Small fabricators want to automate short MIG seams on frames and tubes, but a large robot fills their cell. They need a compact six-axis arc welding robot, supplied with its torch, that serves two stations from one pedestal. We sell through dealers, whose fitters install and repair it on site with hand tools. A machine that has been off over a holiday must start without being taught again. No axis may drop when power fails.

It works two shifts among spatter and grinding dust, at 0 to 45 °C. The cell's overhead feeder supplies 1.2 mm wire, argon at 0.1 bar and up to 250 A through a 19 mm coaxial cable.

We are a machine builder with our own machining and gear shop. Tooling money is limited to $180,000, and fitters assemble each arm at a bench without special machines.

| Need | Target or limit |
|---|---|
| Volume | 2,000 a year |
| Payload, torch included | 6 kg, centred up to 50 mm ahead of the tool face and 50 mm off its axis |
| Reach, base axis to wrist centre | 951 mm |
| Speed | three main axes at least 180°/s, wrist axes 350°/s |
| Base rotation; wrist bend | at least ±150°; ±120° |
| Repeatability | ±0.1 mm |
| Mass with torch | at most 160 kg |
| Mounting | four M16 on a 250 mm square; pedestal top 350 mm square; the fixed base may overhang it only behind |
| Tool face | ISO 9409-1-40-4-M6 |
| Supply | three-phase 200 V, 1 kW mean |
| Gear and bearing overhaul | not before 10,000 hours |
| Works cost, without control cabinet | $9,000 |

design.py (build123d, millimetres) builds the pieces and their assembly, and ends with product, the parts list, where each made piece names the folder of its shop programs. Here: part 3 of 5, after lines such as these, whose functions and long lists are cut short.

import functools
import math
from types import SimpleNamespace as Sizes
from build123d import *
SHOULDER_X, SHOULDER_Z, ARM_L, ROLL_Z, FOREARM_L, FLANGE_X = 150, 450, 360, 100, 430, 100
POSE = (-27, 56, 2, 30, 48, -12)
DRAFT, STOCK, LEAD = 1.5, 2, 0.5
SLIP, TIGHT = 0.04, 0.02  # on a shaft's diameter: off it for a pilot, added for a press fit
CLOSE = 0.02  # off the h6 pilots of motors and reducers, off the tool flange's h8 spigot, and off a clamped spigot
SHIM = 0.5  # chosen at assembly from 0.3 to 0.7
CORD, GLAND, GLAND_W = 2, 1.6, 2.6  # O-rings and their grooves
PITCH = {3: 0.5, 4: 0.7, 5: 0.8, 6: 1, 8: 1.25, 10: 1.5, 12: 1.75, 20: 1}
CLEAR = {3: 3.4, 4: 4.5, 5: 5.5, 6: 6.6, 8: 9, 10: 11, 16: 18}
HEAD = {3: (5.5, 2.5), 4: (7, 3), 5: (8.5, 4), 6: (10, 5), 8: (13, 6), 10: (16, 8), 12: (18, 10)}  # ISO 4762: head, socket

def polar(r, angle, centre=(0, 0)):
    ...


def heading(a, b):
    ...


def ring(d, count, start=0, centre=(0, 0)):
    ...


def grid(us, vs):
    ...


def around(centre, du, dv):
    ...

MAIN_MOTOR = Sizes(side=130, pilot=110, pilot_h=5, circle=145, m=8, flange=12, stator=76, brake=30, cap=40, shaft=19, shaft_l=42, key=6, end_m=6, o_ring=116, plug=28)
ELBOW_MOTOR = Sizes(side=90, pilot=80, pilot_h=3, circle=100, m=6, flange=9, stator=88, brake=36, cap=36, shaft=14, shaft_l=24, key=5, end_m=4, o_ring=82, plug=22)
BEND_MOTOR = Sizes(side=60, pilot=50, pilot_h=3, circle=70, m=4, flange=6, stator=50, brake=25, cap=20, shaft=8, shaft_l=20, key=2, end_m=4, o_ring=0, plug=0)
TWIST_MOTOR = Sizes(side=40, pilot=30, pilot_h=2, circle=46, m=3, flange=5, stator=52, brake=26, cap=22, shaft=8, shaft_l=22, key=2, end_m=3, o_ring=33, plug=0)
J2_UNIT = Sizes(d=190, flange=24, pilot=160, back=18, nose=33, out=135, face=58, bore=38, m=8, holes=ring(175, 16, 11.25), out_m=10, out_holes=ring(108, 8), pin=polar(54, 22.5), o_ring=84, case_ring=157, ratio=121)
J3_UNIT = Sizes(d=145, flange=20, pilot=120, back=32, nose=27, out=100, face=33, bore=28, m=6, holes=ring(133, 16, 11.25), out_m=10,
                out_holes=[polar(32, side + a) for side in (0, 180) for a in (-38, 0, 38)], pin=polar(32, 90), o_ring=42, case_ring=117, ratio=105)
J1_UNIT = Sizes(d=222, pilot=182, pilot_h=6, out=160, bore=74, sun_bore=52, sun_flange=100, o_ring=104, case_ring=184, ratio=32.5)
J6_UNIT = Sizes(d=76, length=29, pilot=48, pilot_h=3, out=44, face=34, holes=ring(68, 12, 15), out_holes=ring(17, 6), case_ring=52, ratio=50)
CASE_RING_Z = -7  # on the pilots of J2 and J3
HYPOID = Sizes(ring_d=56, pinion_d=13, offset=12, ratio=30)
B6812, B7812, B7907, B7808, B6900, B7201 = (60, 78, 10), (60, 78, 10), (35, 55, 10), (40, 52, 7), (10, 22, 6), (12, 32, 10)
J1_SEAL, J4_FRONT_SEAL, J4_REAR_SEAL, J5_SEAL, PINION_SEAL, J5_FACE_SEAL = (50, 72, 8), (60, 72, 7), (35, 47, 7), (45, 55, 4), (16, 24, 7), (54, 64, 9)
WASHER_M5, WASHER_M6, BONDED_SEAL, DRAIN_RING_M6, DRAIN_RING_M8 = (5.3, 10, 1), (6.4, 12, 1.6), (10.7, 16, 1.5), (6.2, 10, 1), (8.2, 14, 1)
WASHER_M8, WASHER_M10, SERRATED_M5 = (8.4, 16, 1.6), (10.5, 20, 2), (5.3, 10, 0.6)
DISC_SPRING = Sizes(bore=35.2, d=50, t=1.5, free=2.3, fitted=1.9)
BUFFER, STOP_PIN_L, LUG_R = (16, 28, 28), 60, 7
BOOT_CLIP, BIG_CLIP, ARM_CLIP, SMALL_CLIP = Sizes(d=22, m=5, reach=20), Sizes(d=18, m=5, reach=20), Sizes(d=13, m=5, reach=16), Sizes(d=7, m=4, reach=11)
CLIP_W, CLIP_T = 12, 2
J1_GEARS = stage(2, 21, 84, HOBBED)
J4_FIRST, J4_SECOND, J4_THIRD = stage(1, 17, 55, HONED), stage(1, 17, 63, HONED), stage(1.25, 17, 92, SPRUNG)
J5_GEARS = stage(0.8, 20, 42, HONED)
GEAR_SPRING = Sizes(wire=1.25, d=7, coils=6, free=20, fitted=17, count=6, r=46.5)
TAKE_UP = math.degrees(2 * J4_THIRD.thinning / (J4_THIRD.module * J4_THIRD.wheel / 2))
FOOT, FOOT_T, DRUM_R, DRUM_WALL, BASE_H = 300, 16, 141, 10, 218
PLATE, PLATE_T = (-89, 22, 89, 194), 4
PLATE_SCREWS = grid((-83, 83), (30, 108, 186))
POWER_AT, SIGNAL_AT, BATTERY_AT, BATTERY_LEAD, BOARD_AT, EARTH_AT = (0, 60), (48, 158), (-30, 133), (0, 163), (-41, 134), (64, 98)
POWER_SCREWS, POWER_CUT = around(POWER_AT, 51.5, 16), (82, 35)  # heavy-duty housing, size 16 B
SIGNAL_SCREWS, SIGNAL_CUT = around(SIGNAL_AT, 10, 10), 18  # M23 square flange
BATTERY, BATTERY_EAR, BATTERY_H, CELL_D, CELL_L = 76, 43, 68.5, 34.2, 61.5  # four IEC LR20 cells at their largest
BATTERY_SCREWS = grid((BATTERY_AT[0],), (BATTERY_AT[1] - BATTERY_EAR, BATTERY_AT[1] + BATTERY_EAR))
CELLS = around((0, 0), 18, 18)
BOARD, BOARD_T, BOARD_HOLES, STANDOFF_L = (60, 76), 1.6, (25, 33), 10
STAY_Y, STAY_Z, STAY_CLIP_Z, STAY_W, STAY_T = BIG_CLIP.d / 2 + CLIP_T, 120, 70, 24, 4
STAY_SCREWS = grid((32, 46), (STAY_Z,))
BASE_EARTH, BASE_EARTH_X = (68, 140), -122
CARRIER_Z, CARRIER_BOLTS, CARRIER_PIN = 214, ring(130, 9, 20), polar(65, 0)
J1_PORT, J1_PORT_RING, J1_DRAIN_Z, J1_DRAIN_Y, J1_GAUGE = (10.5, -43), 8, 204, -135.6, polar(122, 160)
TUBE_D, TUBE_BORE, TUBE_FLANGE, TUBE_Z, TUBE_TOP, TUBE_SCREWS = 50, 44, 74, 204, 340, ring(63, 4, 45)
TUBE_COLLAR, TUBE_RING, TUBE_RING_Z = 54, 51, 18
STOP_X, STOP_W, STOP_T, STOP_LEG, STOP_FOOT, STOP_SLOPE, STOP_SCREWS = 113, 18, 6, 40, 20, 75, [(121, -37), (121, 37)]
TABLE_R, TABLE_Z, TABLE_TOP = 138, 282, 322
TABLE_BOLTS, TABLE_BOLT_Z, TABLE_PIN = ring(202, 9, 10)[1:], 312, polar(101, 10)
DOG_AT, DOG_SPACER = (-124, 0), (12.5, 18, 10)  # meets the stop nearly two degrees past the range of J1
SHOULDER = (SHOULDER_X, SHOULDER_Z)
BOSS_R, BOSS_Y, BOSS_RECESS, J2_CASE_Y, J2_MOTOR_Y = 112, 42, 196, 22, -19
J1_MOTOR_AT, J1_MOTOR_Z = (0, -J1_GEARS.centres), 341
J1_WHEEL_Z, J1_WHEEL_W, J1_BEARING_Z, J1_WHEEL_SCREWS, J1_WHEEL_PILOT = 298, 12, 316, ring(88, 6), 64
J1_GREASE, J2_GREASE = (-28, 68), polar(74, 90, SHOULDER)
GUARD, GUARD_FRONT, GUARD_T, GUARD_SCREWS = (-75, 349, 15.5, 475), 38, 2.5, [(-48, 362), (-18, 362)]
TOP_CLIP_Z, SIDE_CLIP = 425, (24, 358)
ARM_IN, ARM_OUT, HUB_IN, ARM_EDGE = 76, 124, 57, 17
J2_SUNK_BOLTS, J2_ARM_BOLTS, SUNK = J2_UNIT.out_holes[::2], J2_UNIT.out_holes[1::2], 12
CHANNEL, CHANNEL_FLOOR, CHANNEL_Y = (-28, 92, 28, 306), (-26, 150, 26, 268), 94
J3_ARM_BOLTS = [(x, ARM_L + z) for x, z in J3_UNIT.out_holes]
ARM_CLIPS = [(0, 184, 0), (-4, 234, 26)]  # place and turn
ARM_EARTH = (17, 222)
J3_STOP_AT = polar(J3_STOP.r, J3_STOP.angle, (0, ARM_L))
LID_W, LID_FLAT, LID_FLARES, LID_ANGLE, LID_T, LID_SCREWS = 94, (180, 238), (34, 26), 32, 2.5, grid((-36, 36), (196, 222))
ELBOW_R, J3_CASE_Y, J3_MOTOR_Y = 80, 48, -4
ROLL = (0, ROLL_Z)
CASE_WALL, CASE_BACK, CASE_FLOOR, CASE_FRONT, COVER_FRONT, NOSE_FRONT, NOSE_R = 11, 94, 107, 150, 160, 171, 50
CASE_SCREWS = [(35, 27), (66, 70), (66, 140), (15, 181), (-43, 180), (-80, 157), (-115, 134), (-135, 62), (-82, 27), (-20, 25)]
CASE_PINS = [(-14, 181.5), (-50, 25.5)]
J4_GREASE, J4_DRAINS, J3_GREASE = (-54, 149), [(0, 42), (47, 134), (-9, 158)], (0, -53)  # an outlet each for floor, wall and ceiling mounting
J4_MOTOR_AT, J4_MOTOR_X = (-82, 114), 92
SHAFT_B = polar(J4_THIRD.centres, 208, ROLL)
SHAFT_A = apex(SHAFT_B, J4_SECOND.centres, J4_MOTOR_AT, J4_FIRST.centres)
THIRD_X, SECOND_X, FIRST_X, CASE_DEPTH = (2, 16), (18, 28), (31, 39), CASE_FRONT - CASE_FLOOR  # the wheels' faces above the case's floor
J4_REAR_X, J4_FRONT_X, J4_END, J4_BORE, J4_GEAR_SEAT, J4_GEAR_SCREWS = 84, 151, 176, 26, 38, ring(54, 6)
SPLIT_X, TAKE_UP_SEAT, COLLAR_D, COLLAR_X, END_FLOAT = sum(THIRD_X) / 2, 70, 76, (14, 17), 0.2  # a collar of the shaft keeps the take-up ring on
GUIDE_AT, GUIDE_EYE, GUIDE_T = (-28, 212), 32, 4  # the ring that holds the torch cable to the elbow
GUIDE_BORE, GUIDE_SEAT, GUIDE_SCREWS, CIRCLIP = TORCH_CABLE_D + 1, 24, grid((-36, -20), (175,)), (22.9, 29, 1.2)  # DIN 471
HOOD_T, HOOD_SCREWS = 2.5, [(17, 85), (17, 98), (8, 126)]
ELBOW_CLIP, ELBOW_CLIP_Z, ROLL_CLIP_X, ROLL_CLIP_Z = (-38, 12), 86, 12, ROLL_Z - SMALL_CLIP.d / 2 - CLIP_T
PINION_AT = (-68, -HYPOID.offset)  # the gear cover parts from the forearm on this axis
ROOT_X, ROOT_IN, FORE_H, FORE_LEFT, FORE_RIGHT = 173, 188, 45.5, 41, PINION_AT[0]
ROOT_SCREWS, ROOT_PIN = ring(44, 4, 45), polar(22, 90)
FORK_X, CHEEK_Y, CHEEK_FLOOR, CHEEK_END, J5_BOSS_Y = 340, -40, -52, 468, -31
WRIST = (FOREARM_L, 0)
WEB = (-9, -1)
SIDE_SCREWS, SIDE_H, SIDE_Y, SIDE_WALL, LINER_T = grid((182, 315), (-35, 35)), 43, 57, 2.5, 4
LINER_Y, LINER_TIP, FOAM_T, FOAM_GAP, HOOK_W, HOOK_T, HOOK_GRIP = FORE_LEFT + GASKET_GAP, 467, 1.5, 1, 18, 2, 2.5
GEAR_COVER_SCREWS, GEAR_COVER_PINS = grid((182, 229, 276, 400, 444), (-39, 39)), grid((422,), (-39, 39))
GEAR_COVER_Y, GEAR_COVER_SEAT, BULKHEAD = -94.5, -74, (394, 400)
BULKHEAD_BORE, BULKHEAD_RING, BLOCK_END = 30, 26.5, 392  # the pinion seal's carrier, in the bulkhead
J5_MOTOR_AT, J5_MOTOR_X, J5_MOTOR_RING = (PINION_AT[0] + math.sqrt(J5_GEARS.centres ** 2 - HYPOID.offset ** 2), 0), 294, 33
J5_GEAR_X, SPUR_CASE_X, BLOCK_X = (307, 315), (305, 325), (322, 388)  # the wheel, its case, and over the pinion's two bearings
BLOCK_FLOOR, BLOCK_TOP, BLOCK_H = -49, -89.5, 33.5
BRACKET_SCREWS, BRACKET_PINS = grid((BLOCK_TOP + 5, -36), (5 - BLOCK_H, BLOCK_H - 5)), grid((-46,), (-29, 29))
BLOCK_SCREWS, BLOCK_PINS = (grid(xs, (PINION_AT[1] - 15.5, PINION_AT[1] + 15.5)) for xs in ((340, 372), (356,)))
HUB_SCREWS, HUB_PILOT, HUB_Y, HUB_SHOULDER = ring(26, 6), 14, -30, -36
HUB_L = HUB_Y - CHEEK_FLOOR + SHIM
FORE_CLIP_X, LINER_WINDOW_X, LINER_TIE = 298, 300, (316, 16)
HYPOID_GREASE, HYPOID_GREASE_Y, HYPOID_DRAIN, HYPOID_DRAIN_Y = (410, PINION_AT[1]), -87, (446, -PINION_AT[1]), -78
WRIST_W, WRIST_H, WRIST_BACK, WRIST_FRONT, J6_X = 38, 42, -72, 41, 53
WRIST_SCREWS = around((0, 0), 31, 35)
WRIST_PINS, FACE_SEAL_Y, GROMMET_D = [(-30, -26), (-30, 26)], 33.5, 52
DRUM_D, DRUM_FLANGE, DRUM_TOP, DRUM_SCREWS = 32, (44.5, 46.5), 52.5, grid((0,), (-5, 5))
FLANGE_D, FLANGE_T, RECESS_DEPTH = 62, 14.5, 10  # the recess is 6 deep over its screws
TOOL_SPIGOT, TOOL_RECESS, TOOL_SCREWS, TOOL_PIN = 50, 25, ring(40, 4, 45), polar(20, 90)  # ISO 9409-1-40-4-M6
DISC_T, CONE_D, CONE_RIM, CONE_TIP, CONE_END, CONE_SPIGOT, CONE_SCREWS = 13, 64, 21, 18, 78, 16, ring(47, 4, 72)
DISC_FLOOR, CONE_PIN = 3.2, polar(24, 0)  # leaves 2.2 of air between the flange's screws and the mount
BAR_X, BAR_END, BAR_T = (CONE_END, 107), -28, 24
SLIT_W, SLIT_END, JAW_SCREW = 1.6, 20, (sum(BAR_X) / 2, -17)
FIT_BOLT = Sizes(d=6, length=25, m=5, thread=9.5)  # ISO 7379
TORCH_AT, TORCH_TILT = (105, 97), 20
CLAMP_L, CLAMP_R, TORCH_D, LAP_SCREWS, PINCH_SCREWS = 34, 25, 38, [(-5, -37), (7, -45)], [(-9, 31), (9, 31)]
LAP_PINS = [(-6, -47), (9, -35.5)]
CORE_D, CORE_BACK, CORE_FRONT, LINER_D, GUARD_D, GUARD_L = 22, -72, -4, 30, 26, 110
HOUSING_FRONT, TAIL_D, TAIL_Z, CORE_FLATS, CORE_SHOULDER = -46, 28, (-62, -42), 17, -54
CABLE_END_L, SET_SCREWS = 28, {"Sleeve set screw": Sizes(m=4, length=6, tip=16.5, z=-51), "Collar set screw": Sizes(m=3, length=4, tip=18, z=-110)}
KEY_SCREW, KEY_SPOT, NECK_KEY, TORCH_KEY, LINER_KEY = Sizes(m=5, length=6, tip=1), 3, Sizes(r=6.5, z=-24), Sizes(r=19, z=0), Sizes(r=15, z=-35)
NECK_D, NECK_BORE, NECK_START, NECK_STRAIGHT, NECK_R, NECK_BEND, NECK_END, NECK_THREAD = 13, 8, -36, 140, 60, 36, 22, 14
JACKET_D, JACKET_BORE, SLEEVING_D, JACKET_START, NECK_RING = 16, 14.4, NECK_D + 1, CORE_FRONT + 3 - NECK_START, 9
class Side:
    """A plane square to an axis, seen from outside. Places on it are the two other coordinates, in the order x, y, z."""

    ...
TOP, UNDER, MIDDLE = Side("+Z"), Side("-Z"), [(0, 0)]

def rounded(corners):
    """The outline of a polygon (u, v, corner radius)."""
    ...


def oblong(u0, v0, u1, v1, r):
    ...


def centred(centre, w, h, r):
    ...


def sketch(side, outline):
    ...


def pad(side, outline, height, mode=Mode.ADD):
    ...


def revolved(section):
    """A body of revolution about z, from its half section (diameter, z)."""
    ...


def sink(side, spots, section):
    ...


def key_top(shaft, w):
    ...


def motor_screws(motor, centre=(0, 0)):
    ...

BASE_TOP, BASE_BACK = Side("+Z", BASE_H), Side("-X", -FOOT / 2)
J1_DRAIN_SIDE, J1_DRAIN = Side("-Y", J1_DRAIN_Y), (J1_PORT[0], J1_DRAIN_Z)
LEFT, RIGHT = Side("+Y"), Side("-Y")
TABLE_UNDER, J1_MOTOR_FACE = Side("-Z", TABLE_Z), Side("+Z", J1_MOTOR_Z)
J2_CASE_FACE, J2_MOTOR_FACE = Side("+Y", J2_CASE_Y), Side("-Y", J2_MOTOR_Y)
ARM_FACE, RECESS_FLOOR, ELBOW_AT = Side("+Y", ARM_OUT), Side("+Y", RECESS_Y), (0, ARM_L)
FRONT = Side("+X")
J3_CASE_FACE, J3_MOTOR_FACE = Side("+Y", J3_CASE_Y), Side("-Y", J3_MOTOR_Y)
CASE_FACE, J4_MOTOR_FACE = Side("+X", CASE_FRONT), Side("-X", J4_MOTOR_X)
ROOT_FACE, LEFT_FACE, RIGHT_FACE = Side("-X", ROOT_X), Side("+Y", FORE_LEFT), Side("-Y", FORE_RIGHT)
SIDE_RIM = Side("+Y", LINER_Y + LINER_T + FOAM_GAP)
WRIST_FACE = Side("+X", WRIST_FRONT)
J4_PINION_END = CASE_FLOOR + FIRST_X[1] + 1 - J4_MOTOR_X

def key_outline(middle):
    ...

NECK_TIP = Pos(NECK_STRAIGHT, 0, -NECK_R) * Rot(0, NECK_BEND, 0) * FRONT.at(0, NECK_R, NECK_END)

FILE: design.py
def make_cable_guard():
    with BuildPart() as guard:
        add(revolved([(GUARD_D - 5, 0), (GUARD_D, 0), (GUARD_D, GUARD_L), (GUARD_D - 5, GUARD_L)]))
    return guard.part


# ---- Bought parts
def plain(side, spots, d, depth):
    sink(side, spots, [(d, 0), (d, -depth), (0, -depth)])


def sleeve(bore, outside, z0, z1):
    return revolved([(bore, z0), (outside, z0), (outside, z1), (bore, z1)])


def octagon(across):
    return rounded([(*p, across / 25) for p in ring(across / math.cos(math.radians(22.5)), 8, 22.5)])


def hexagon(across):
    return [(*p, 0) for p in ring(across / math.cos(math.radians(30)), 6)]


@functools.cache
def make_screw(m, length):
    head, socket = HEAD[m]
    with BuildPart() as screw:
        add(revolved([(0, -length), (0.8 * m, -length), (m, 0.1 * m - length), (m, 0), (head, 0), (head, 0.9 * m), (head - 0.2 * m, m), (0, m)]))
        pad(TOP.up(0.45 * m), hexagon(socket), m, Mode.SUBTRACT)
    return screw.part


def make_set_screw(size):
    m = size.m
    with BuildPart() as screw:
        add(revolved([(0, -size.length), (0.8 * m, -size.length), (m, 0.1 * m - size.length), (m, 0), (0, 0)]))
        pad(UNDER, hexagon(m / 2), m / 2, Mode.SUBTRACT)
    return screw.part


def make_key_screw():
    m, length, tip = KEY_SCREW.m, KEY_SCREW.length, KEY_SCREW.tip
    with BuildPart() as screw:
        add(revolved([(0, -length), (tip, -length), (m, (m - tip) / 2 - length), (m, 0), (0, 0)]))
        pad(UNDER, hexagon(m / 2), m / 2, Mode.SUBTRACT)
    return screw.part


def make_fit_bolt():
    d, shoulder, tip = FIT_BOLT.d - 0.02, -FIT_BOLT.length, -FIT_BOLT.length - FIT_BOLT.thread
    with BuildPart() as bolt:
        add(revolved([(0, tip), (FIT_BOLT.m, tip), (FIT_BOLT.m, shoulder), (d, shoulder), (d, 0), (10, 0), (10, 4), (9, 4.5), (0, 4.5)]))
        pad(TOP.up(2), hexagon(3), 3, Mode.SUBTRACT)
    return bolt.part


def make_lock_nut():
    with BuildPart() as nut:
        pad(TOP, hexagon(8), 4.7)
        add(sleeve(0, 7.5, 0, 6.2))
        plain(UNDER, MIDDLE, 5, 7)
    return nut.part


@functools.cache
def make_dowel(d, length):
    with BuildPart() as pin:
        add(revolved([(0, 0), (0.8 * d, 0), (d, 0.1 * d), (d, length - 0.1 * d), (0.8 * d, length), (0, length)]))
    return pin.part


@functools.cache
def make_ring(bore, outside, width):
    with BuildPart() as washer:
        add(sleeve(bore, outside, 0, width))
    return washer.part


def race(size):
    return 13.8 if size == B6900 else (size[0] + size[1]) / 2


def bearing_ring(size, fit, play):
    track, width = race(size) + play, size[2]
    corner = math.copysign(0.6, track - fit)
    balls = [(track, width / 2 + 1), (track + 1.6, width / 2), (track, width / 2 - 1)] * (size != B6900)
    with BuildPart() as half:
        add(revolved([(track, 0), (fit + corner, 0), (fit, 0.3), (fit, width - 0.3), (fit + corner, width), (track, width), *balls]))
    return half.part


def make_inner_ring(size):
    return bearing_ring(size, size[0], 0)


def make_outer_ring(size):
    return bearing_ring(size, size[1], 0.06)


def make_lip_seal(size):
    bore, outside, w = size
    with BuildPart() as seal:  # drawn free: its rubber case stands 0.2 over the bore, and its lip 0.4 under the shaft
        add(revolved([(bore + 1, 0), (outside + 0.2, 0), (outside + 0.2, w), (outside - 3, w), (outside - 3, 1.5), (bore + 3.5, 1.5), (bore + 2.5, w - 0.5), (bore + 0.6, w - 0.5), (bore - 0.4, w - 1.5)]))
    return seal.part


def make_face_seal():
    bore, outside, w = *J5_FACE_SEAL[:2], LINER_Y - FACE_SEAL_Y + 0.6
    with BuildPart() as seal:  # drawn nearly as fitted: the liner presses its lip back by 1
        add(revolved([(bore, 0), (outside + 0.2, 0), (outside + 0.2, 2.4), (bore + 3, 2.4), (outside, w - 0.4), (outside - 1, w), (bore, 2.6)]))
    return seal.part


def make_grommet():
    with BuildPart() as grommet:
        add(sleeve(GROMMET_D - 4, GROMMET_D + 3, -1, LINER_T + 1))
        add(sleeve(GROMMET_D, GROMMET_D + 4, 0, LINER_T), mode=Mode.SUBTRACT)
    return grommet.part


@functools.cache
def make_o_ring(bore):
    with BuildPart() as o_ring:
        Torus((bore + CORD) / 2, CORD / 2)
    return o_ring.part


def o_ring_groove(bore, z):
    add(sleeve(bore + CORD - GLAND_W, bore + CORD + GLAND_W, z - GLAND, z), mode=Mode.SUBTRACT)


def make_key():
    with BuildPart() as key:
        pad(FRONT, key_outline(0), 4)
    return key.part


@functools.cache
def make_grease_nipple():
    with BuildPart() as nipple:
        add(revolved([(0, -4), (6, -4), (6, 3), (4.5, 6), (6.5, 8), (4, 10.5), (0, 10.5)]))
        pad(TOP, hexagon(8), 3)
    return nipple.part


def make_contact_tip():
    with BuildPart() as tip:
        add(revolved([(1.4, -8), (6, -8), (6, 0), (8, 0), (8, 13), (4, 20), (1.4, 20)]))
    return tip.part


def make_cable_end():
    with BuildPart() as ferrule:
        add(revolved([(0, -CABLE_END_L), (16, -CABLE_END_L), (16, 0), (12, 0), (12, 15), (0, 15)]))
        pad(UNDER, hexagon(CORE_FLATS), 6)
        plain(TOP.up(15), MIDDLE, 7, CABLE_END_L + 15)
    return ferrule.part


def make_blanking_plug(hole):
    body, rib = hole - 0.2, 1.1 * hole
    with BuildPart() as plug:
        add(revolved([(0, -6), (body, -6), (rib, -4), (body, -3.5), (body, -3), (rib, -1), (body, -0.5), (body, 0), (0, 0)]))
    return plug.part


def make_circlip():
    bore, outside, t = CIRCLIP
    with BuildPart() as clip:
        add(sleeve(bore, outside, 0, t))
        pad(TOP, oblong(-1.5, 0, 1.5, outside, 0), t, Mode.SUBTRACT)
    return clip.part


def make_disc_spring():
    disc = DISC_SPRING
    with BuildPart() as spring:  # drawn as fitted
        add(revolved([(disc.bore, 0), (disc.d, disc.fitted - disc.t), (disc.d, disc.fitted), (disc.bore, disc.t)]))
    return spring.part


def make_clip(clip):
    r = clip.d / 2 + CLIP_T
    with BuildPart() as band:
        pad(FRONT.up(-CLIP_W / 2), [(0, r, r)], CLIP_W)
        pad(TOP, oblong(-CLIP_W / 2, -2, CLIP_W / 2, clip.reach + 6, 1), CLIP_T)
        plain(FRONT.up(CLIP_W), [(0, r)], clip.d, 2 * CLIP_W)
        plain(TOP.up(CLIP_T), [(0, clip.reach)], CLEAR[clip.m], CLIP_T)
    return band.part


def keyed_bore(motor, start, end, floor, depth):
    """The seat of a reducer's input on its motor's shaft, with the way for the draw screw."""
    plain(Side("-Z", start), MIDDLE, motor.shaft, end - start)
    pad(TOP.up(start), oblong(0, -motor.key / 2, key_top(motor.shaft, motor.key) + 0.2, motor.key / 2, 0), end - start, Mode.SUBTRACT)
    plain(TOP.up(floor), MIDDLE, CLEAR[motor.end_m], floor - end)
    plain(TOP.up(floor + depth), MIDDLE, HEAD[motor.end_m][0] + 4, depth)


# The wrist motors have two latching headers each, far apart: one of 600 V for phases, earth and brake, and one for the encoder
BEND_MOTOR.headers = FRONT.at(-14, -44, 38), FRONT.at(-10, -86, 33)
TWIST_MOTOR.headers = UNDER.at(0, 24, 19), TOP.at(0, 22.5, -83)


def header(mouth, w, h, depth):
    with Locations(mouth):
        Box(w + 3, h + 3, depth, align=(Align.CENTER, Align.CENTER, Align.MAX))
        Box(w, h, h, align=(Align.CENTER, Align.CENTER, Align.MAX), mode=Mode.SUBTRACT)


def make_motor_stator(motor):
    back = -motor.flange - motor.stator
    with BuildPart() as stator:
        pad(UNDER, centred((0, 0), motor.side, motor.side, motor.side / 12), motor.flange)
        pad(UNDER, octagon(motor.side - 2), -back)
        add(revolved([(0, 0), (motor.pilot - CLOSE, 0), (motor.pilot - CLOSE, motor.pilot_h - LEAD), (motor.pilot - 1, motor.pilot_h), (0, motor.pilot_h)]))
        if motor.o_ring:
            o_ring_groove(motor.o_ring, 0)
        if not motor.plug:
            header(motor.headers[0], 10.5, 7.5, motor.side * 0.3)
        plain(TOP, motor_screws(motor), CLEAR[motor.m], motor.flange)
        plain(TOP.up(motor.pilot_h), MIDDLE, motor.shaft + 5.06, 30)
        plain(TOP.up(-motor.flange), MIDDLE, motor.side / 2 + 1, motor.stator)
    return stator.part


def make_motor_rotor(motor):
    neck, core, shaft, back = motor.shaft + 5, motor.side / 2, motor.shaft - 0.02, -motor.flange - motor.stator
    tail = back - motor.brake - 6
    with BuildPart() as rotor:
        add(revolved([(0, tail), (motor.shaft, tail), (motor.shaft, back + 0.1), (core, back + 0.1), (core, -motor.flange - 0.1), (neck, -motor.flange - 0.1),
                      (neck, motor.pilot_h + 1), (shaft, motor.pilot_h + 1), (shaft, motor.shaft_l - LEAD), (shaft - 1, motor.shaft_l), (0, motor.shaft_l)]))
        pad(TOP.up(motor.pilot_h + 4), oblong(0, 0.01 - motor.key / 2, key_top(motor.shaft, motor.key), motor.key / 2 - 0.01, 0), motor.shaft_l - motor.pilot_h - 6)
        plain(TOP.up(motor.shaft_l), MIDDLE, motor.end_m, 3 * motor.end_m)
    return rotor.part


def power_socket(motor):
    return FRONT.at(0, -motor.flange - motor.stator - motor.brake / 2, motor.side / 2 + 12)


def encoder_socket(motor):
    return Side("-X", 6).at(motor.side / 2 + 7, -motor.flange - motor.stator - motor.brake - 16)


def make_motor_brake(motor):
    front = UNDER.up(motor.flange + motor.stator)
    with BuildPart() as brake:
        pad(front, octagon(motor.side - 2), motor.brake)
        if motor.plug:
            x, y, z = power_socket(motor).position
            pad(FRONT, centred((y, z), motor.plug, motor.plug, 2), motor.side / 2 + 3)
            pad(FRONT, [(y, z, motor.plug / 2 - 2.5)], x)
        plain(TOP, MIDDLE, motor.shaft + 0.06, 200)
    return brake.part


def make_motor_encoder(motor):
    front = UNDER.up(motor.flange + motor.stator + motor.brake)
    with BuildPart() as cap:
        pad(front, octagon(motor.side - 3), motor.cap / 5)
        loft([sketch(front.up(motor.cap / 5), octagon(motor.side - 3)), sketch(front.up(motor.cap), octagon(motor.side / 2))], ruled=True)
        if motor.plug:
            x, y, z = encoder_socket(motor).position
            pad(FRONT.up(x + 4), [(y, z, 8), (y - 24, z, 8)], 16)
            pad(FRONT.up(x), [(y, z, 6)], 4)
        else:
            header(motor.headers[1], 11.5, 6, motor.side * 0.22)
        plain(TOP.up(front.level), MIDDLE, motor.side * 0.4, motor.cap / 2)
    return cap.part


def plug_exit(motor):
    return FRONT.at(0, 1.3 * motor.plug, 1.1 * motor.plug)


def make_motor_plug(motor):
    d, (x, _, z) = motor.plug, plug_exit(motor).position
    with BuildPart() as plug:
        add(revolved([(0, 0), (d - 5, 0), (d - 5, -8), (d, -8), (d, 8), (d - 4, 10), (d - 4, z + d / 2 - 3), (d - 10, z + d / 2), (0, z + d / 2)]))
        pad(FRONT, [(0, z, d / 2 - 4)], x)
    return plug.part


def main_bearing_room(out, z, play):
    add(sleeve(out - 10 - play, out + 10, z - play, z + 8 + play), mode=Mode.SUBTRACT)


def main_bearings(unit):
    return 4 - unit.back, unit.nose - 14


def make_reducer_case(unit):
    pilot = unit.pilot - CLOSE
    with BuildPart() as case:
        add(revolved([(unit.out + 1, -unit.back), (pilot - 2, -unit.back), (pilot, 1 - unit.back), (pilot, 0), (unit.d, 0), (unit.d, unit.flange - 1),
                      (unit.d - 2, unit.flange), (pilot, unit.flange), (pilot, unit.nose), (unit.out + 1, unit.nose)]))
        plain(UNDER, unit.holes, CLEAR[unit.m], unit.flange)
        add(sleeve(unit.case_ring, unit.d, CASE_RING_Z - GLAND_W / 2, CASE_RING_Z + GLAND_W / 2), mode=Mode.SUBTRACT)
        for z in main_bearings(unit):
            main_bearing_room(unit.out, z, 0)
    return case.part


def make_reducer_carrier(unit):
    with BuildPart() as carrier:
        add(sleeve(unit.bore, unit.out - SLIP, -unit.back, unit.face))
        plain(TOP.up(unit.face), unit.out_holes, unit.out_m, 22)
        plain(TOP.up(unit.face), [unit.pin], 6, 8)
        o_ring_groove(unit.o_ring, unit.face)
        for z in main_bearings(unit):
            main_bearing_room(unit.out, z, 0.06)
    return carrier.part


def make_main_bearing(unit):
    return make_ring(unit.out - 10, unit.out + 10, 8)


def make_input_gear(unit, motor):
    start, end = motor.pilot_h + 2, motor.shaft_l
    with BuildPart() as gear:
        add(sleeve(0, unit.bore - 0.1, start, end + 34))
        keyed_bore(motor, start, end, end + 10, 24)
    return gear.part


J1_MAIN_BEARINGS = (BASE_H + 8, TABLE_Z - 10)


def make_j1_case():
    unit, pilot, low = J1_UNIT, J1_UNIT.pilot - CLOSE, BASE_H + 2
    with BuildPart() as case:
        add(revolved([(unit.out + 1, low), (unit.d - 2, low), (unit.d, low + 1), (unit.d, TABLE_Z), (pilot, TABLE_Z), (pilot, TABLE_Z + unit.pilot_h), (unit.out + 1, TABLE_Z + unit.pilot_h)]))
        plain(TOP.up(TABLE_Z), TABLE_BOLTS, 10, 20)
        plain(TOP.up(TABLE_Z), [TABLE_PIN], 6, 8)
        o_ring_groove(unit.case_ring, TABLE_Z)
        for z in J1_MAIN_BEARINGS:
            main_bearing_room(unit.out, z, 0)
    return case.part


def make_j1_carrier():
    unit, top, foot = J1_UNIT, TABLE_Z + 4, Side("-Z", CARRIER_Z)
    with BuildPart() as carrier:
        add(revolved([(TUBE_COLLAR, CARRIER_Z + 1), (TUBE_COLLAR + 1.2, CARRIER_Z), (unit.out - SLIP, CARRIER_Z), (unit.out - SLIP, top), (unit.bore, top), (unit.bore, 250), (TUBE_COLLAR, 250)]))
        plain(foot, CARRIER_BOLTS, CLEAR[10], 80)
        plain(TOP.up(top), CARRIER_BOLTS, 17, 11)
        plain(foot, [CARRIER_PIN], 6, 8)
        o_ring_groove(unit.o_ring, CARRIER_Z + GLAND)
        plain(foot, [J1_PORT], 6, 80)
        plain(foot, [J1_PORT], J1_PORT_RING + 2 * CORD, GLAND)
        for z in J1_MAIN_BEARINGS:
            main_bearing_room(unit.out, z, 0.06)
    return carrier.part


def make_j1_sun_gear():
    unit, z, pilot = J1_UNIT, J1_WHEEL_Z, J1_WHEEL_PILOT - SLIP
    with BuildPart() as sun:
        add(revolved([(unit.sun_bore, 250.1), (unit.bore - 0.1, 250.1), (unit.bore - 0.1, z - 8), (unit.sun_flange, z - 8), (unit.sun_flange, z), (pilot, z), (pilot, z + 2.5), (unit.sun_bore, z + 2.5)]))
        plain(TOP.up(z), J1_WHEEL_SCREWS, 5, 8)
    return sun.part


def make_hypoid_ring():
    top = HUB_Y - HUB_L - PINION_AT[0] - HYPOID.pinion_d / 2 - 0.2
    with BuildPart() as gear:
        add(revolved([(HUB_PILOT, 0), (45, 0), (45, 1), (HYPOID.ring_d, 1), (HYPOID.ring_d, top), (40, top), (38, 4), (HUB_PILOT, 4)]))
        plain(UNDER, HUB_SCREWS, CLEAR[5], 4)
    return gear.part


def make_hypoid_pinion():
    stub, tail, length, d = BEND_MOTOR.shaft - 0.02, J5_GEAR_X[0] + 5.5 - BLOCK_X[0], BLOCK_X[1] - BLOCK_X[0] + SHIM, HYPOID.pinion_d
    neck, tip = BULKHEAD[1] + 1 - BLOCK_X[0], FOREARM_L - 16.5 - BLOCK_X[0]
    with BuildPart() as pinion:
        add(revolved([(0, tail), (stub, tail), (stub, 0), (B7201[0], 0), (B7201[0], length), (PINION_SEAL[0], length), (PINION_SEAL[0], neck), (d, neck + 2),
                      (d, tip - 10), (d - 2, tip), (0, tip)]))
        pad(TOP.up(tail + 1), oblong(0, -0.99, key_top(BEND_MOTOR.shaft, BEND_MOTOR.key), 0.99, 0), 8)
        plain(Side("-Z", tail), MIDDLE, 4, 12)
    return pinion.part


def make_circular_spline():
    unit, pilot = J6_UNIT, J6_UNIT.pilot - CLOSE
    with BuildPart() as case:
        add(revolved([(unit.out + 0.2, -unit.pilot_h), (pilot, -unit.pilot_h), (pilot, 0), (unit.d, 0), (unit.d, unit.length - LEAD), (unit.d - 1, unit.length), (unit.out + 0.2, unit.length)]))
        plain(UNDER, unit.holes, CLEAR[3], unit.length)
        o_ring_groove(unit.case_ring, GLAND)
        main_bearing_room(unit.out, 19, 0)
    return case.part


def make_flexspline():
    unit = J6_UNIT
    with BuildPart() as cup:
        add(revolved([(unit.out - 2, 0), (unit.out - SLIP, 0), (unit.out - SLIP, unit.face), (7, unit.face), (7, 17), (unit.out - 2, 17)]))
        plain(TOP.up(unit.face), unit.out_holes, 4, 10)
        main_bearing_room(unit.out, 19, 0.06)
    return cup.part


def make_wave_generator():
    with BuildPart() as cam:
        add(revolved([(0, -8), (16, -8), (16, 0), (J6_UNIT.out - 2.1, 0), (J6_UNIT.out - 2.1, 7), (16, 7), (16, 13), (0, 13)]))
        keyed_bore(TWIST_MOTOR, -8, WRIST_FRONT + TWIST_MOTOR.shaft_l - J6_X, 13, 1)
    return cam.part


def make_power_inlet():
    with BuildPart() as socket:
        pad(TOP, centred((0, 0), 114, 44, 4), 4)
        pad(TOP, centred((0, 0), 93, 43, 5), 28)
        pad(UNDER, centred((0, 0), POWER_CUT[0] - 2, POWER_CUT[1] - 2, 2), 14)
        pad(TOP.up(12), centred((0, 0), 84, 35, 3), 16, Mode.SUBTRACT)
        plain(UNDER, [(y - POWER_AT[0], z - POWER_AT[1]) for y, z in POWER_SCREWS], CLEAR[4], 4)
    return socket.part


def make_signal_inlet():
    with BuildPart() as socket:
        pad(TOP, centred((0, 0), 27, 27, 3), 3)
        add(revolved([(0, -12), (SIGNAL_CUT - 1, -12), (SIGNAL_CUT - 1, 0), (22, 0), (22, 20), (19, 20), (19, 8), (0, 8)]))
        plain(UNDER, around((0, 0), 10, 10), CLEAR[3], 3)
    return socket.part


def make_battery_box():
    with BuildPart() as box:
        pad(TOP, centred((0, 0), BATTERY, BATTERY, 6), CELL_L + 3)
        pad(TOP, centred((0, 0), 16, 2 * BATTERY_EAR + 10, 4), 3)
        pad(UNDER, [(BATTERY_LEAD[0] - BATTERY_AT[0], BATTERY_AT[1] - BATTERY_LEAD[1], 4)], PLATE_T + 1)  # leads the wires through the plate
        plain(TOP.up(CELL_L + 3), CELLS, CELL_D + 0.6, CELL_L)
        plain(TOP.up(CELL_L + 3), MIDDLE, 4, 12)
        plain(UNDER, grid((0,), (-BATTERY_EAR, BATTERY_EAR)), CLEAR[4], 3)
    return box.part


def make_battery_lid():
    with BuildPart() as lid:
        pad(TOP, centred((0, 0), BATTERY, BATTERY, 6), BATTERY_H - CELL_L - 3)
        plain(UNDER, MIDDLE, CLEAR[4], 10)
    return lid.part


F0 = Rot(0, 0, -90)
F1 = F0 * Rot(0, 0, POSE[0])
F2 = F1 * Pos(SHOULDER_X, 0, SHOULDER_Z) * Rot(0, POSE[1], 0)
F3 = F2 * Pos(0, 0, ARM_L) * Rot(0, POSE[2], 0)
F4 = F3 * Pos(0, 0, ROLL_Z) * Rot(POSE[3], 0, 0)
F5 = F4 * Pos(FOREARM_L, 0, 0) * Rot(0, POSE[4], 0)
F6 = F5 * Pos(FLANGE_X, 0, 0) * Rot(POSE[5], 0, 0)
FLIP = Rot(180, 0, 0)


def up(z):
    return Pos(0, 0, z)


def spin(angle):
    return Rot(0, 0, angle)


def at(frame, *point):
    return [round(c, 3) for c in (frame * Pos(*point or (0, 0, 0))).position]


def way(frame, *direction):
    return [round(c, 6) for c in ((frame * Pos(*direction or (0, 0, 1))).position - frame.position)]


def meshed(gears, wheel_turn, toward):
    """The turn of a pinion that lies that way from its wheel."""
    return toward + 180 + 180 / gears.pinion - (wheel_turn - toward) * gears.ratio


PANEL = Side("-X", -FOOT / 2 - PLATE_T)
PANEL_IN = Side("+X", -FOOT / 2)
BOARD_PLACE = PANEL_IN.at(*BOARD_AT, STANDOFF_L - PLATE_T)
J2_REDUCER, J3_REDUCER, J6_REDUCER = F1 * J2_CASE_FACE.at(*SHOULDER), F3 * J3_CASE_FACE.at(), F5 * FRONT.at(h=J6_X)
J2_CARRIER, J3_CARRIER, J6_OUTPUT = F2 * J2_CASE_FACE.at(), F2 * J3_CASE_FACE.at(*ELBOW_AT), F6 * FRONT.at(h=J6_X - FLANGE_X)
MOTORS = [F1 * Side("-Z", J1_MOTOR_Z).at(*J1_MOTOR_AT, turn=180), F1 * Side("+Y", J2_MOTOR_Y).at(*SHOULDER, turn=90), F3 * Side("+Y", J3_MOTOR_Y).at(turn=180),
          F3 * FRONT.at(*J4_MOTOR_AT, J4_MOTOR_X, 180), F4 * FRONT.at(*J5_MOTOR_AT, J5_MOTOR_X), F5 * WRIST_FACE.at()]
MOTOR_SIZES = [MAIN_MOTOR, MAIN_MOTOR, ELBOW_MOTOR, ELBOW_MOTOR, BEND_MOTOR, TWIST_MOTOR]
ENCODERS = [motor * spin(turn) for motor, turn in zip(MOTORS, (-90, 0, -90, 0, 0, 0))]
PLUGS = [motor * power_socket(size) * spin(turn) for motor, size, turn in zip(MOTORS, MOTOR_SIZES, (0, 90, 90, -90))]
TURN_B = meshed(J4_THIRD, POSE[3] + TAKE_UP / 2, heading(ROLL, SHAFT_B))
TURN_A = meshed(J4_SECOND, TURN_B, heading(SHAFT_B, SHAFT_A))
ROTORS = [motor * spin(turn) for motor, turn in zip(MOTORS, (180 - meshed(J1_GEARS, 0, -90), 0, 0, 180 + meshed(J4_FIRST, TURN_A, heading(SHAFT_A, J4_MOTOR_AT)),
                                                             meshed(J5_GEARS, 0, heading(PINION_AT, J5_MOTOR_AT)), 0))]
SECOND, THIRD = F3 * FRONT.at(*SHAFT_A, CASE_FLOOR, TURN_A), F3 * FRONT.at(*SHAFT_B, CASE_FLOOR, TURN_B)
ROLL_AXIS, ROLL_SHAFT = F3 * FRONT.at(*ROLL), F4 * FRONT.at(h=CASE_FLOOR)
TAKE_UP_RING = ROLL_SHAFT * spin(TAKE_UP)
GEAR_SPRINGS = [ROLL_SHAFT * spin(360 * (k + 0.5) / GEAR_SPRING.count) * LEFT.at(GEAR_SPRING.r, SPLIT_X, -GEAR_SPRING.fitted / 2) for k in range(GEAR_SPRING.count)]
SPRING_STACK, GUIDE = ROLL_AXIS * up(J4_REAR_X + B7907[2]), F3 * J4_MOTOR_FACE.at(*GUIDE_AT)
BEND_AXIS, HUB, PINION = F4 * RIGHT.at(*WRIST), F5 * Side("-Y", HUB_Y).at(), F4 * FRONT.at(*PINION_AT)
SMALL_BEARINGS = [shaft * up(z) for shaft in (SECOND, THIRD) for z in (-B6900[2], CASE_DEPTH)]
PINION_BEARINGS = [PINION * up(x) for x in (BLOCK_X[0], BLOCK_X[1] - B7201[2])]
BEND_BEARINGS = [BEND_AXIS * up(z) for z in (-HUB_SHOULDER, -CHEEK_FLOOR - B7808[2])]
TOOL = F6 * FRONT.at()
TORCH = F6 * Pos(TORCH_AT[0], 0, TORCH_AT[1]) * Rot(0, TORCH_TILT, 0)
BARREL = TORCH * FRONT.at()
NECK_ROOT = TORCH * Pos(NECK_START, 0, 0)
NOZZLE = NECK_ROOT * NECK_TIP
BOLT_SIDE, NUT_SIDE = (F6 * side.at(sum(BAR_X) / 2, 0, BAR_T / 2) for side in (LEFT, RIGHT))
SET_PLACES = {name: BARREL * Side("-X").at(0, screw.z, screw.tip + screw.length) for name, screw in SET_SCREWS.items()}
KEY_PLACES = [TORCH * RIGHT.at(key.z, 0, key.r + KEY_SCREW.length - (KEY_SPOT - KEY_SCREW.tip) / 2) for key in (NECK_KEY, TORCH_KEY, LINER_KEY)]
J1_OUTLET, DRUM = F0 * J1_DRAIN_SIDE.at(*J1_DRAIN), F5 * LEFT.at()
SQUEEZED = GLAND - CORD / 2  # from a face to the middle of its O-ring


def clip_place(frame, clip, centre, out, tab):
    out, tab = Vector(out), Vector(tab)
    return frame * Plane(Vector(centre) - out * (clip.d / 2 + CLIP_T), tab.cross(out), out).location

BASE_CLIP, TOP_CLIP = clip_place(F0, BIG_CLIP, (0, 0, STAY_CLIP_Z), (0, -1, 0), (-1, 0, 0)), clip_place(F1, BOOT_CLIP, (0, 0, TOP_CLIP_Z), (-1, 0, 0), (0, 1, 0))
MIDDLE_CLIPS = [clip_place(F1, ARM_CLIP, (GUARD[0] - ARM_CLIP.d / 2 - CLIP_T, *SIDE_CLIP), (-1, 0, 0), (0, 0, 1)),
                *(clip_place(F2, ARM_CLIP, (x, CHANNEL_Y + ARM_CLIP.d / 2 + CLIP_T, z), (0, 1, 0), LEFT.point(*polar(1, turn))) for x, z, turn in ARM_CLIPS),
                clip_place(F3, ARM_CLIP, (*ELBOW_CLIP, ELBOW_CLIP_Z + ARM_CLIP.d / 2 + CLIP_T), (0, 0, 1), (-1, 0, 0))]
SMALL_CLIPS = [clip_place(F3, SMALL_CLIP, (ROLL_CLIP_X, *ROLL), (0, 0, 1), (0, 1, 0)),
               clip_place(F4, SMALL_CLIP, (FORE_CLIP_X, WEB[1] + SMALL_CLIP.d / 2 + CLIP_T, 0), (0, 1, 0), (0, 0, 1))]
NUTS = [*(place * Pos(0, clip.reach, -t) * FLIP for place, clip, t in ((BASE_CLIP, BIG_CLIP, STAY_T), (TOP_CLIP, BOOT_CLIP, GUARD_T), (MIDDLE_CLIPS[0], ARM_CLIP, GUARD_T))),
        NUT_SIDE * up(WASHER_M5[2])]


def on(frame, side, spots=MIDDLE):
    return [frame * side.at(*spot) for spot in spots]


def clip_screws(places, clip):
    return [place * Pos(0, clip.reach, CLIP_T) for place in places]


# Socket screws of class 12.9: thread, length, body, places. All take threadlocker but the drain and lid screws and those with a lock nut or a serrated washer.
SCREWS = {
    "Tube screw": (4, 12, "base", on(F0, TOP.up(TUBE_Z + 5), TUBE_SCREWS)),
    "J1 carrier bolt": (10, 80, "base", on(F0, TOP.up(TABLE_Z - 7 + BONDED_SEAL[2]), CARRIER_BOLTS)),
    "Stop screw": (8, 16, "base", on(F0, BASE_TOP.up(STOP_T), STOP_SCREWS)),
    "Plate screw": (5, 12, "base", on(F0, PANEL.up(SERRATED_M5[2]), PLATE_SCREWS)),
    "Power inlet screw": (4, 8, "base", on(F0, PANEL.up(4), POWER_SCREWS)),
    "Signal inlet screw": (3, 6, "base", on(F0, PANEL.up(3), SIGNAL_SCREWS)),
    "Battery box screw": (4, 8, "base", on(F0, PANEL.up(3), BATTERY_SCREWS)),
    "Battery lid screw": (4, 12, "base", on(F0, PANEL.up(BATTERY_H), [BATTERY_AT])),
    "Earth screw": (5, 6, "base", on(F0, PANEL_IN.up(SERRATED_M5[2]), [EARTH_AT])),
    "Base earth screw": (5, 10, "base", on(F0, Side("-X", BASE_EARTH_X).up(SERRATED_M5[2]), [BASE_EARTH])),
    "Board screw": (3, 6, "base", on(F0 * BOARD_PLACE, TOP.up(BOARD_T), around((0, 0), *BOARD_HOLES))),
    "Stay screw": (4, 8, "base", on(F0, PANEL_IN.up(STAY_T), STAY_SCREWS)),
    "Base clip screw": (5, 14, "base", clip_screws([BASE_CLIP], BIG_CLIP)),
    "Centre gear screw": (5, 18, "J1 centre", on(F1, TOP.up(J1_WHEEL_Z + J1_WHEEL_W), J1_WHEEL_SCREWS)),
    "Table bolt": (10, 45, "turret", on(F1, TOP.up(TABLE_BOLT_Z + BONDED_SEAL[2]), TABLE_BOLTS)),
    "Stop dog": (12, 30, "turret", on(F1, TABLE_UNDER.up(DOG_SPACER[2]), [DOG_AT])),
    "J1 motor screw": (8, 25, "turret", on(MOTORS[0], UNDER.up(MAIN_MOTOR.flange), motor_screws(MAIN_MOTOR))),
    "J1 draw screw": (6, 16, "J1 rotor", on(ROTORS[0], TOP.up(MAIN_MOTOR.shaft_l + 3))),
    "J2 case bolt": (8, 40, "turret", on(J2_REDUCER, TOP.up(J2_UNIT.flange), J2_UNIT.holes)),
    "J2 motor screw": (8, 25, "turret", on(MOTORS[1], UNDER.up(MAIN_MOTOR.flange), motor_screws(MAIN_MOTOR))),
    "J2 draw screw": (6, 25, "J2 rotor", on(ROTORS[1], TOP.up(MAIN_MOTOR.shaft_l + 10))),
    "Guard screw": (6, 12, "turret", on(F1, LEFT.up(BOSS_Y + GUARD_T), GUARD_SCREWS)),
    "Top clip screw": (5, 12, "turret", clip_screws([TOP_CLIP], BOOT_CLIP)),
    "Side clip screw": (5, 12, "turret", clip_screws(MIDDLE_CLIPS[:1], ARM_CLIP)),
    "J2 arm bolt": (10, 50, "upper arm", on(F2, RECESS_FLOOR.up(WASHER_M10[2]), J2_ARM_BOLTS)),
    "J2 sunk bolt": (10, 40, "upper arm", on(F2, RECESS_FLOOR.up(WASHER_M10[2] - SUNK), J2_SUNK_BOLTS)),
    "J3 arm bolt": (10, 50, "upper arm", on(F2, RECESS_FLOOR.up(WASHER_M10[2]), J3_ARM_BOLTS)),
    "Arm drain screw": (8, 10, "upper arm", on(F2, RECESS_FLOOR.up(DRAIN_RING_M8[2]), [(0, 0), ELBOW_AT])),
    "Arm earth screw": (5, 10, "upper arm", on(F2, Side("+Y", CHANNEL_Y + SERRATED_M5[2]), [ARM_EARTH])),
    "Arm clip screw": (5, 10, "upper arm", clip_screws(MIDDLE_CLIPS[1:3], ARM_CLIP)),
    "Harness cover screw": (8, 16, "upper arm", on(F2, ARM_FACE.up(LID_T), LID_SCREWS)),
    "J3 case bolt": (6, 35, "elbow", on(J3_REDUCER, TOP.up(J3_UNIT.flange), J3_UNIT.holes)),
    "J3 motor screw": (6, 18, "elbow", on(MOTORS[2], UNDER.up(ELBOW_MOTOR.flange), motor_screws(ELBOW_MOTOR))),
    "J3 draw screw": (4, 20, "J3 rotor", on(ROTORS[2], TOP.up(ELBOW_MOTOR.shaft_l + 10))),
    "J4 motor screw": (6, 18, "elbow", on(MOTORS[3], UNDER.up(ELBOW_MOTOR.flange), motor_screws(ELBOW_MOTOR))),
    "J4 draw screw": (4, 40, "J4 rotor", on(ROTORS[3], TOP.up(J4_PINION_END))),
    "Output gear screw": (6, 16, "forearm", on(ROLL_SHAFT, Side("-Z", THIRD_X[0] + 7), J4_GEAR_SCREWS)),
    "Case cover screw": (5, 20, "elbow", on(F3, FRONT.up(COVER_FRONT), CASE_SCREWS)),
    "J4 drain screw": (6, 8, "elbow", on(F3, FRONT.up(COVER_FRONT + DRAIN_RING_M6[2]), J4_DRAINS)),
    "Guide screw": (6, 12, "elbow", on(F3, J4_MOTOR_FACE.up(GUIDE_T), GUIDE_SCREWS)),
    "Hood screw": (6, 12, "elbow", on(F3, J3_CASE_FACE.up(HOOD_T), HOOD_SCREWS)),
    "Elbow clip screw": (5, 10, "elbow", clip_screws(MIDDLE_CLIPS[3:], ARM_CLIP)),
    "Roll clip screw": (4, 8, "elbow", clip_screws(SMALL_CLIPS[:1], SMALL_CLIP)),
    "Root screw": (8, 25, "forearm", on(F4, FRONT.up(ROOT_IN + WASHER_M8[2]), ROOT_SCREWS)),
    "Forearm clip screw": (4, 8, "forearm", clip_screws(SMALL_CLIPS[1:], SMALL_CLIP)),
    "J5 motor screw": (4, 12, "forearm", on(MOTORS[4], UNDER.up(BEND_MOTOR.flange), motor_screws(BEND_MOTOR))),
    "J5 draw screw": (4, 12, "J5 rotor", on(ROTORS[4], TOP.up(BEND_MOTOR.shaft_l + 3))),
    "J5 wheel screw": (4, 12, "J5 pinion", on(PINION, Side("-Z", J5_GEAR_X[0] + 3))),
    "Bracket screw": (4, 16, "forearm", on(F4, Side("-X", J5_MOTOR_X + 4.5), BRACKET_SCREWS)),
    "Block screw": (4, 40, "forearm", on(F4, Side("-Y", BLOCK_TOP + 9), BLOCK_SCREWS)),
    "Gear cover screw": (4, 16, "forearm", on(F4, Side("-Y", GEAR_COVER_SEAT), GEAR_COVER_SCREWS)),
    "J5 drain screw": (6, 8, "forearm", on(F4, Side("-Y", HYPOID_DRAIN_Y).up(DRAIN_RING_M6[2]), [HYPOID_DRAIN])),
    "Side cover screw": (4, 16, "forearm", on(F4, SIDE_RIM.up(SIDE_WALL), SIDE_SCREWS)),
    "Hub screw": (5, 35, "wrist", on(HUB, TOP.up(HUB_L + 4), HUB_SCREWS)),
    "Drum screw": (3, 16, "wrist", on(DRUM, TOP.up(DRUM_FLANGE[0]), DRUM_SCREWS)),
    "J6 motor screw": (3, 10, "wrist", on(MOTORS[5], UNDER.up(TWIST_MOTOR.flange), motor_screws(TWIST_MOTOR))),
    "J6 draw screw": (3, 10, "J6 rotor", on(J6_REDUCER, TOP.up(13))),
    "J6 plate screw": (4, 20, "wrist", on(F5, FRONT.up(J6_X), WRIST_SCREWS)),
    "J6 case screw": (3, 35, "wrist", on(J6_REDUCER, TOP.up(J6_UNIT.length), J6_UNIT.holes)),
    "Flange screw": (4, 12, "tool", on(TOOL, TOP.up(-RECESS_DEPTH), J6_UNIT.out_holes)),
    "Disc screw": (6, 16, "tool", on(TOOL, TOP.up(DISC_FLOOR + WASHER_M6[2]), TOOL_SCREWS)),
    "Mount screw": (4, 16, "tool", on(TOOL, TOP.up(CONE_RIM - 0.5), CONE_SCREWS)),
    "Lap screw": (5, 16, "tool", on(TORCH, LEFT.up(BAR_T / 2 - 5), LAP_SCREWS)),
    "Jaw screw": (5, 14, "tool", on(F6, RIGHT.up(BAR_T / 2 - 5), [JAW_SCREW])),
    "Pinch screw": (5, 18, "tool", on(TORCH, LEFT.up(9), PINCH_SCREWS)),
}
# Dowels stand half their length in each part: diameter, body, the part that they are pressed into, places
DOWELS = {
    "Base dowel": (6, "base", "J1 carrier-1", on(F0, Side("-Z", CARRIER_Z), [CARRIER_PIN])),
    "Table dowel": (6, "turret", "J1 reducer case-1", on(F1, TOP.up(TABLE_Z), [TABLE_PIN])),
    "J2 dowel": (6, "upper arm", "J2 carrier-1", on(J2_CARRIER, TOP.up(J2_UNIT.face), [J2_UNIT.pin])),
    "J3 dowel": (6, "upper arm", "J3 carrier-1", on(J3_CARRIER, TOP.up(J3_UNIT.face), [J3_UNIT.pin])),
    "Case dowel": (4, "elbow", "Elbow housing-1", on(F3, CASE_FACE, CASE_PINS)),
    "Root dowel": (4, "forearm", "J4 shaft-1", on(F4, FRONT.up(J4_END), [ROOT_PIN])),
    "Block dowel": (4, "forearm", "Forearm-1", on(F4, Side("-Y", BLOCK_FLOOR), BLOCK_PINS)),
    "Bracket dowel": (4, "forearm", "J5 pinion block-1", on(F4, Side("-X", SPUR_CASE_X[0]), BRACKET_PINS)),
    "Gear cover dowel": (4, "forearm", "Forearm-1", on(F4, RIGHT_FACE, GEAR_COVER_PINS)),
    "Wrist dowel": (4, "wrist", "Wrist body-1", on(F5, WRIST_FACE, WRIST_PINS)),
    "Tool dowel": (6, "tool", "Tool flange-1", on(TOOL, TOP, [TOOL_PIN])),
    "Mount dowel": (4, "tool", "Insulating disc-1", on(TOOL, TOP.up(DISC_T), [CONE_PIN])),
    "Lap dowel": (4, "tool", "Torch clamp-1", on(TORCH, LEFT, LAP_PINS)),
}
DOWEL_L = {4: 12, 6: 16}
NIPPLES = [F1 * TOP.at(*J1_GREASE, TABLE_TOP - 3), F1 * J2_MOTOR_FACE.at(*J2_GREASE, STOCK), F3 * J3_MOTOR_FACE.at(*J3_GREASE, STOCK),
           F3 * FRONT.at(*J4_GREASE, COVER_FRONT), F4 * Side("-Y", HYPOID_GREASE_Y).at(*HYPOID_GREASE)]
STOP_PLACE = F2 * Side("-Y", HUB_IN).at(*J3_STOP_AT)


def screws(name):
    m, length, _, places = SCREWS[name]
    return each(places, make_screw(m, length))


def under(size, *names):
    """A washer under each of these screws."""
    return [place * up(-size[2]) * make_ring(*size) for name in names for place in SCREWS[name][3]]


def dowels(name):
    d, _, _, places = DOWELS[name]
    return [place * up(-DOWEL_L[d] / 2) * make_dowel(d, DOWEL_L[d]) for place in places]


def each(places, piece):
    return [place * piece for place in places]


# ---- Parts list
def copies(name, count=None):
    table = SCREWS.get(name) or DOWELS.get(name)
    return [f"{name}-{k + 1}" for k in range(count or len(table[3]))]


def ones(*names):
    return [name if name[-1].isdigit() and "-" in name else name + "-1" for name in names]


def thread(male, m, mouth, length, pitch=0):
    return {"male": male, "d": m, "pitch": pitch or PITCH.get(m, 1), "from": at(mouth), "to": at(mouth, 0, 0, -length)}


def female(m, spots, z, depth):
    return [thread(False, m, Pos(x, y, z), depth) for x, y in spots]


def bought(name, grams, finish="steel", **more):
    return {"bought": name, "grams": grams, "finish": finish, **more}


def servo(prefix, size, name, grams):
    return {f"{prefix} stator": bought(name, round(0.56 * grams), "black paint"),
            f"{prefix} rotor": bought(name, round(0.22 * grams), threads=female(size.end_m, MIDDLE, size.shaft_l, 3 * size.end_m)),
            f"{prefix} brake": bought(name, round(0.17 * grams), "black paint", threads=[thread(True, size.plug - 5, power_socket(size), 8)] if size.plug else []),
            f"{prefix} encoder": bought(name, round(0.05 * grams), "#b5121b plastic")}


def bearing(number, name, grams):
    return {f"Bearing {number} {half}": bought(name, round(share * grams, 1)) for half, share in (("inner", 0.4), ("outer", 0.6))}


def lip_seal(size):
    return bought("radial shaft seal {} x {} x {} NBR".format(*size), size[1] // 4, "black rubber", material="rubber NBR")


YELLOW, A356, ALLOY, GEAR_STEEL, SHEET = "#f5d015 paint", "aluminium A356", "aluminium 6061-T6", "case-hardening steel 16MnCr5", "steel DC01"
MADE = {
    "Base": ("cast iron", YELLOW), "Turret": ("ductile iron", YELLOW), "Backup board": ("FR4", "green plastic"),
    **dict.fromkeys(["Upper arm", "Elbow housing", "Gear case cover", "Forearm", "J5 gear cover", "Wrist body"], (A356, YELLOW)),  # the foundry solution treats and ages them to T6 before they are machined; that is no step of their routes
    **dict.fromkeys(["J1 stop", "Turret guard", "Elbow hood", "Cable liner"], ("structural steel S355", YELLOW)), "Harness cover": (SHEET, YELLOW), "Cable guide": ("structural steel S355", "black paint"),
    "Connector plate": ("mild steel S235", YELLOW), "Harness stay": ("mild steel S235", "zinc steel"), "Side cover": ("aluminium A380", YELLOW),
    **dict.fromkeys(["Gear case gasket", "Liner gasket"], ("rubber NBR", "black rubber")),
    **dict.fromkeys(["Side gasket", "J4 cable seal"], ("foam", "black rubber")), "J1 boot": ("rubber CR", "black rubber"), "Guide bush": ("acetal (POM)", "black plastic"),
    "Stop cap": ("rubber", "#f5d015 plastic"),  # hot-cast polyurethane, 60 Shore D
    **dict.fromkeys(["J1 centre gear", "J1 pinion", "J4 pinion", "J4 first wheel", "J4 second shaft", "J4 second wheel", "J4 third shaft", "J4 output gear",
                     "J4 take up ring", "J5 pinion", "J5 wheel"], (GEAR_STEEL, "steel")),
    **dict.fromkeys(["J4 shaft", "J5 hub"], ("alloy steel 42CrMo4", "steel")), **dict.fromkeys(["Cable tube", "J5 spacer"], ("steel C45", "steel")),
    "Tool flange": ("steel C45", "blackened steel"),
    **dict.fromkeys(["J5 motor bracket", "J5 pinion block", "Seal carrier", "J6 plate", "Torch mount", "Torch bracket", "Torch clamp", "Torch sleeve", "Torch collar"], (ALLOY, "aluminium")),
    "Insulating disc": ("phenolic laminate", "#6b6d70 plastic"), **dict.fromkeys(["Torch housing", "Torch insulator", "Neck bush"], ("phenolic laminate", "#2c3338 plastic")),
    "Nozzle insulator": ("PTFE", "white plastic"), "Lead drum": ("acetal (POM)", "white plastic"), "Neck jacket": ("stainless steel 304", "steel"),
    **dict.fromkeys(["Torch core", "Gas diffuser", "Nozzle seat"], ("brass C360", "brass")), "Torch neck": ("copper", "copper"), "Gas nozzle": ("copper", "nickel"),
    "Cable guard": ("spring steel", "blackened steel"), "Gear spring": ("spring steel", "steel"),
}
RV1 = "hollow cycloidal reducer, size RV-50C, 32.5:1, 490 N m, with main bearings and oil seal"
RV2 = "cycloidal reducer, size RV-40E, 121:1, 412 N m, with main bearings and oil seal"
RV3 = "cycloidal reducer, size RV-20E, 105:1, 167 N m, with main bearings and oil seal"
HYPOID_SET, WAVE = "hypoid reducer set, lapped pair, module 1, 30:1", "strain wave reducer unit, size 17, 50:1, with crossed roller bearing and oil seal"
HOLDER, BLACK = "battery box for four D cells, 6 V, with lid and leads", "blackened steel"
PIECES = {
    **{name: {"folder": name.lower().replace(" ", "_"), "material": material, "finish": finish} for name, (material, finish) in MADE.items()},
    "J1 reducer case": bought(RV1, 6000, BLACK, threads=female(10, TABLE_BOLTS, TABLE_Z, 20)), "J1 carrier": bought(RV1, 7000),
    "J1 sun gear": bought(RV1, 1000, threads=female(5, J1_WHEEL_SCREWS, J1_WHEEL_Z, 8)), "J1 main bearing": bought(RV1, 300),
    "J2 reducer case": bought(RV2, 3700, BLACK), "J2 carrier": bought(RV2, 4700, BLACK, threads=female(10, J2_UNIT.out_holes, J2_UNIT.face, 22)),
    "J2 input gear": bought(RV2, 400), "J2 main bearing": bought(RV2, 250),
    "J3 reducer case": bought(RV3, 1900, BLACK), "J3 carrier": bought(RV3, 2250, BLACK, threads=female(10, J3_UNIT.out_holes, J3_UNIT.face, 22)),
    "J3 input gear": bought(RV3, 190), "J3 main bearing": bought(RV3, 180),
    "Hypoid ring": bought(HYPOID_SET, 90), "Hypoid pinion": bought(HYPOID_SET, 75, threads=female(4, MIDDLE, J5_GEAR_X[0] + 5.5 - BLOCK_X[0], -12)),
    "Circular spline": bought(WAVE, 420, BLACK), "Flexspline": bought(WAVE, 130, threads=female(4, J6_UNIT.out_holes, J6_UNIT.face, 10)),
    "Wave generator": bought(WAVE, 60), "J6 crossed roller": bought(WAVE, 70),
    **servo("Main", MAIN_MOTOR, "AC servo motor 200 V 1 kW, 4 N m, 5000 rpm, 130 flange, with shaft seal, brake and absolute encoder", 9000),
    **servo("Elbow", ELBOW_MOTOR, "AC servo motor 200 V 500 W, 1.6 N m, 5000 rpm, 90 flange, with shaft seal, brake and absolute encoder", 3800),
    **servo("J5", BEND_MOTOR, "AC servo motor 200 V 130 W, 0.4 N m, 5000 rpm, 60 flange, with shaft seal, brake and absolute encoder", 1200),
    **servo("J6", TWIST_MOTOR, "AC servo motor 200 V 100 W, 0.32 N m, 6000 rpm, 40 flange, with shaft seal, brake and absolute encoder", 660),
    "Main plug": bought("angled M23 power plug, 6 poles", 120, "dark grey paint", threads=female(23, MIDDLE, -8, -8)),
    "Elbow plug": bought("angled M17 power plug, 6 poles", 60, threads=female(17, MIDDLE, -8, -8)),
    **bearing(6812, "ball bearing 6812, 60 x 78 x 10", 104), **bearing(7812, "angular contact ball bearing 7812 C, 15 degrees, 60 x 78 x 10", 104),
    **bearing(7907, "angular contact ball bearing 7907 C, 15 degrees, 35 x 55 x 10", 74),
    **bearing(7808, "angular contact ball bearing 7808 AC, 25 degrees, 40 x 52 x 7", 32), **{f"Bearing 6900 {half}": {"bought": "BEARING 6900"} for half in ("inner", "outer")},
    **bearing(7201, "angular contact ball bearing 7201 B 2RS, 40 degrees, sealed, 12 x 32 x 10", 37),
    "J1 seal": lip_seal(J1_SEAL), "J4 rear seal": lip_seal(J4_REAR_SEAL), "J4 front seal": lip_seal(J4_FRONT_SEAL), "J5 seal": lip_seal(J5_SEAL),
    "Pinion seal": lip_seal(PINION_SEAL), "J5 face seal": bought("axial face seal {} x {} x {} NBR".format(*J5_FACE_SEAL), 5, "black rubber", material="rubber NBR"),
    **{f"{name} O ring": {"bought": f"ORING {bore}x{CORD}", "material": "rubber NBR"} for name, bore in (
        ("Tube", TUBE_RING), ("J1 carrier", J1_UNIT.o_ring), ("J2 carrier", J2_UNIT.o_ring), ("J3 carrier", J3_UNIT.o_ring),
        ("J1 case", J1_UNIT.case_ring), ("J2 case", J2_UNIT.case_ring), ("J3 case", J3_UNIT.case_ring), ("J6 case", J6_UNIT.case_ring),
        ("Main motor", MAIN_MOTOR.o_ring), ("Elbow motor", ELBOW_MOTOR.o_ring), ("J5 motor", J5_MOTOR_RING), ("J6 motor", TWIST_MOTOR.o_ring),
        ("J1 port", J1_PORT_RING), ("Neck", NECK_RING), ("Bulkhead", BULKHEAD_RING))},
    "Bonded washer": bought("bonded sealing washer M10, 10.7 x 16 x 1.5", 1, "zinc steel"), "Dog spacer": bought("steel spacer 12.5 x 18 x 10", 10, BLACK),
    "Small drain washer": bought("copper washer DIN 7603 A 6 x 10", 0.5, "copper"), "Large drain washer": bought("copper washer DIN 7603 A 8 x 14", 1, "copper"),
    "J4 shim": bought("shim DIN 988 35 x 45 x 0.5", 2), "J5 shim": bought("shim 40 x 45 x 0.5", 1), "Pinion shim": bought("shim DIN 988 12 x 18 x 0.5", 0.5),
    "Arm washer": bought("hardened washer ISO 7089 M10, 300 HV", 3.6, BLACK), "Root washer": bought("hardened washer ISO 7089 M8, 300 HV", 1.8, BLACK),
    "Serrated washer": bought("serrated lock washer DIN 6798 A 5.3", 0.3, "zinc steel"),
    "Disc spring": bought("disc spring {d} x {bore} x {t}, free height {free}, 1.1 kN at {fitted}".format(**vars(DISC_SPRING)), 12, BLACK),
    "Stop pin": bought(f"hardened dowel pin ISO 8734, {BUFFER[0]} m6 x {STOP_PIN_L}", 94, BLACK),
    "Stop buffer": bought("polyurethane buffer sleeve {} x {} x {}, 90 Shore A".format(*BUFFER), 14, "black rubber", material="rubber"),
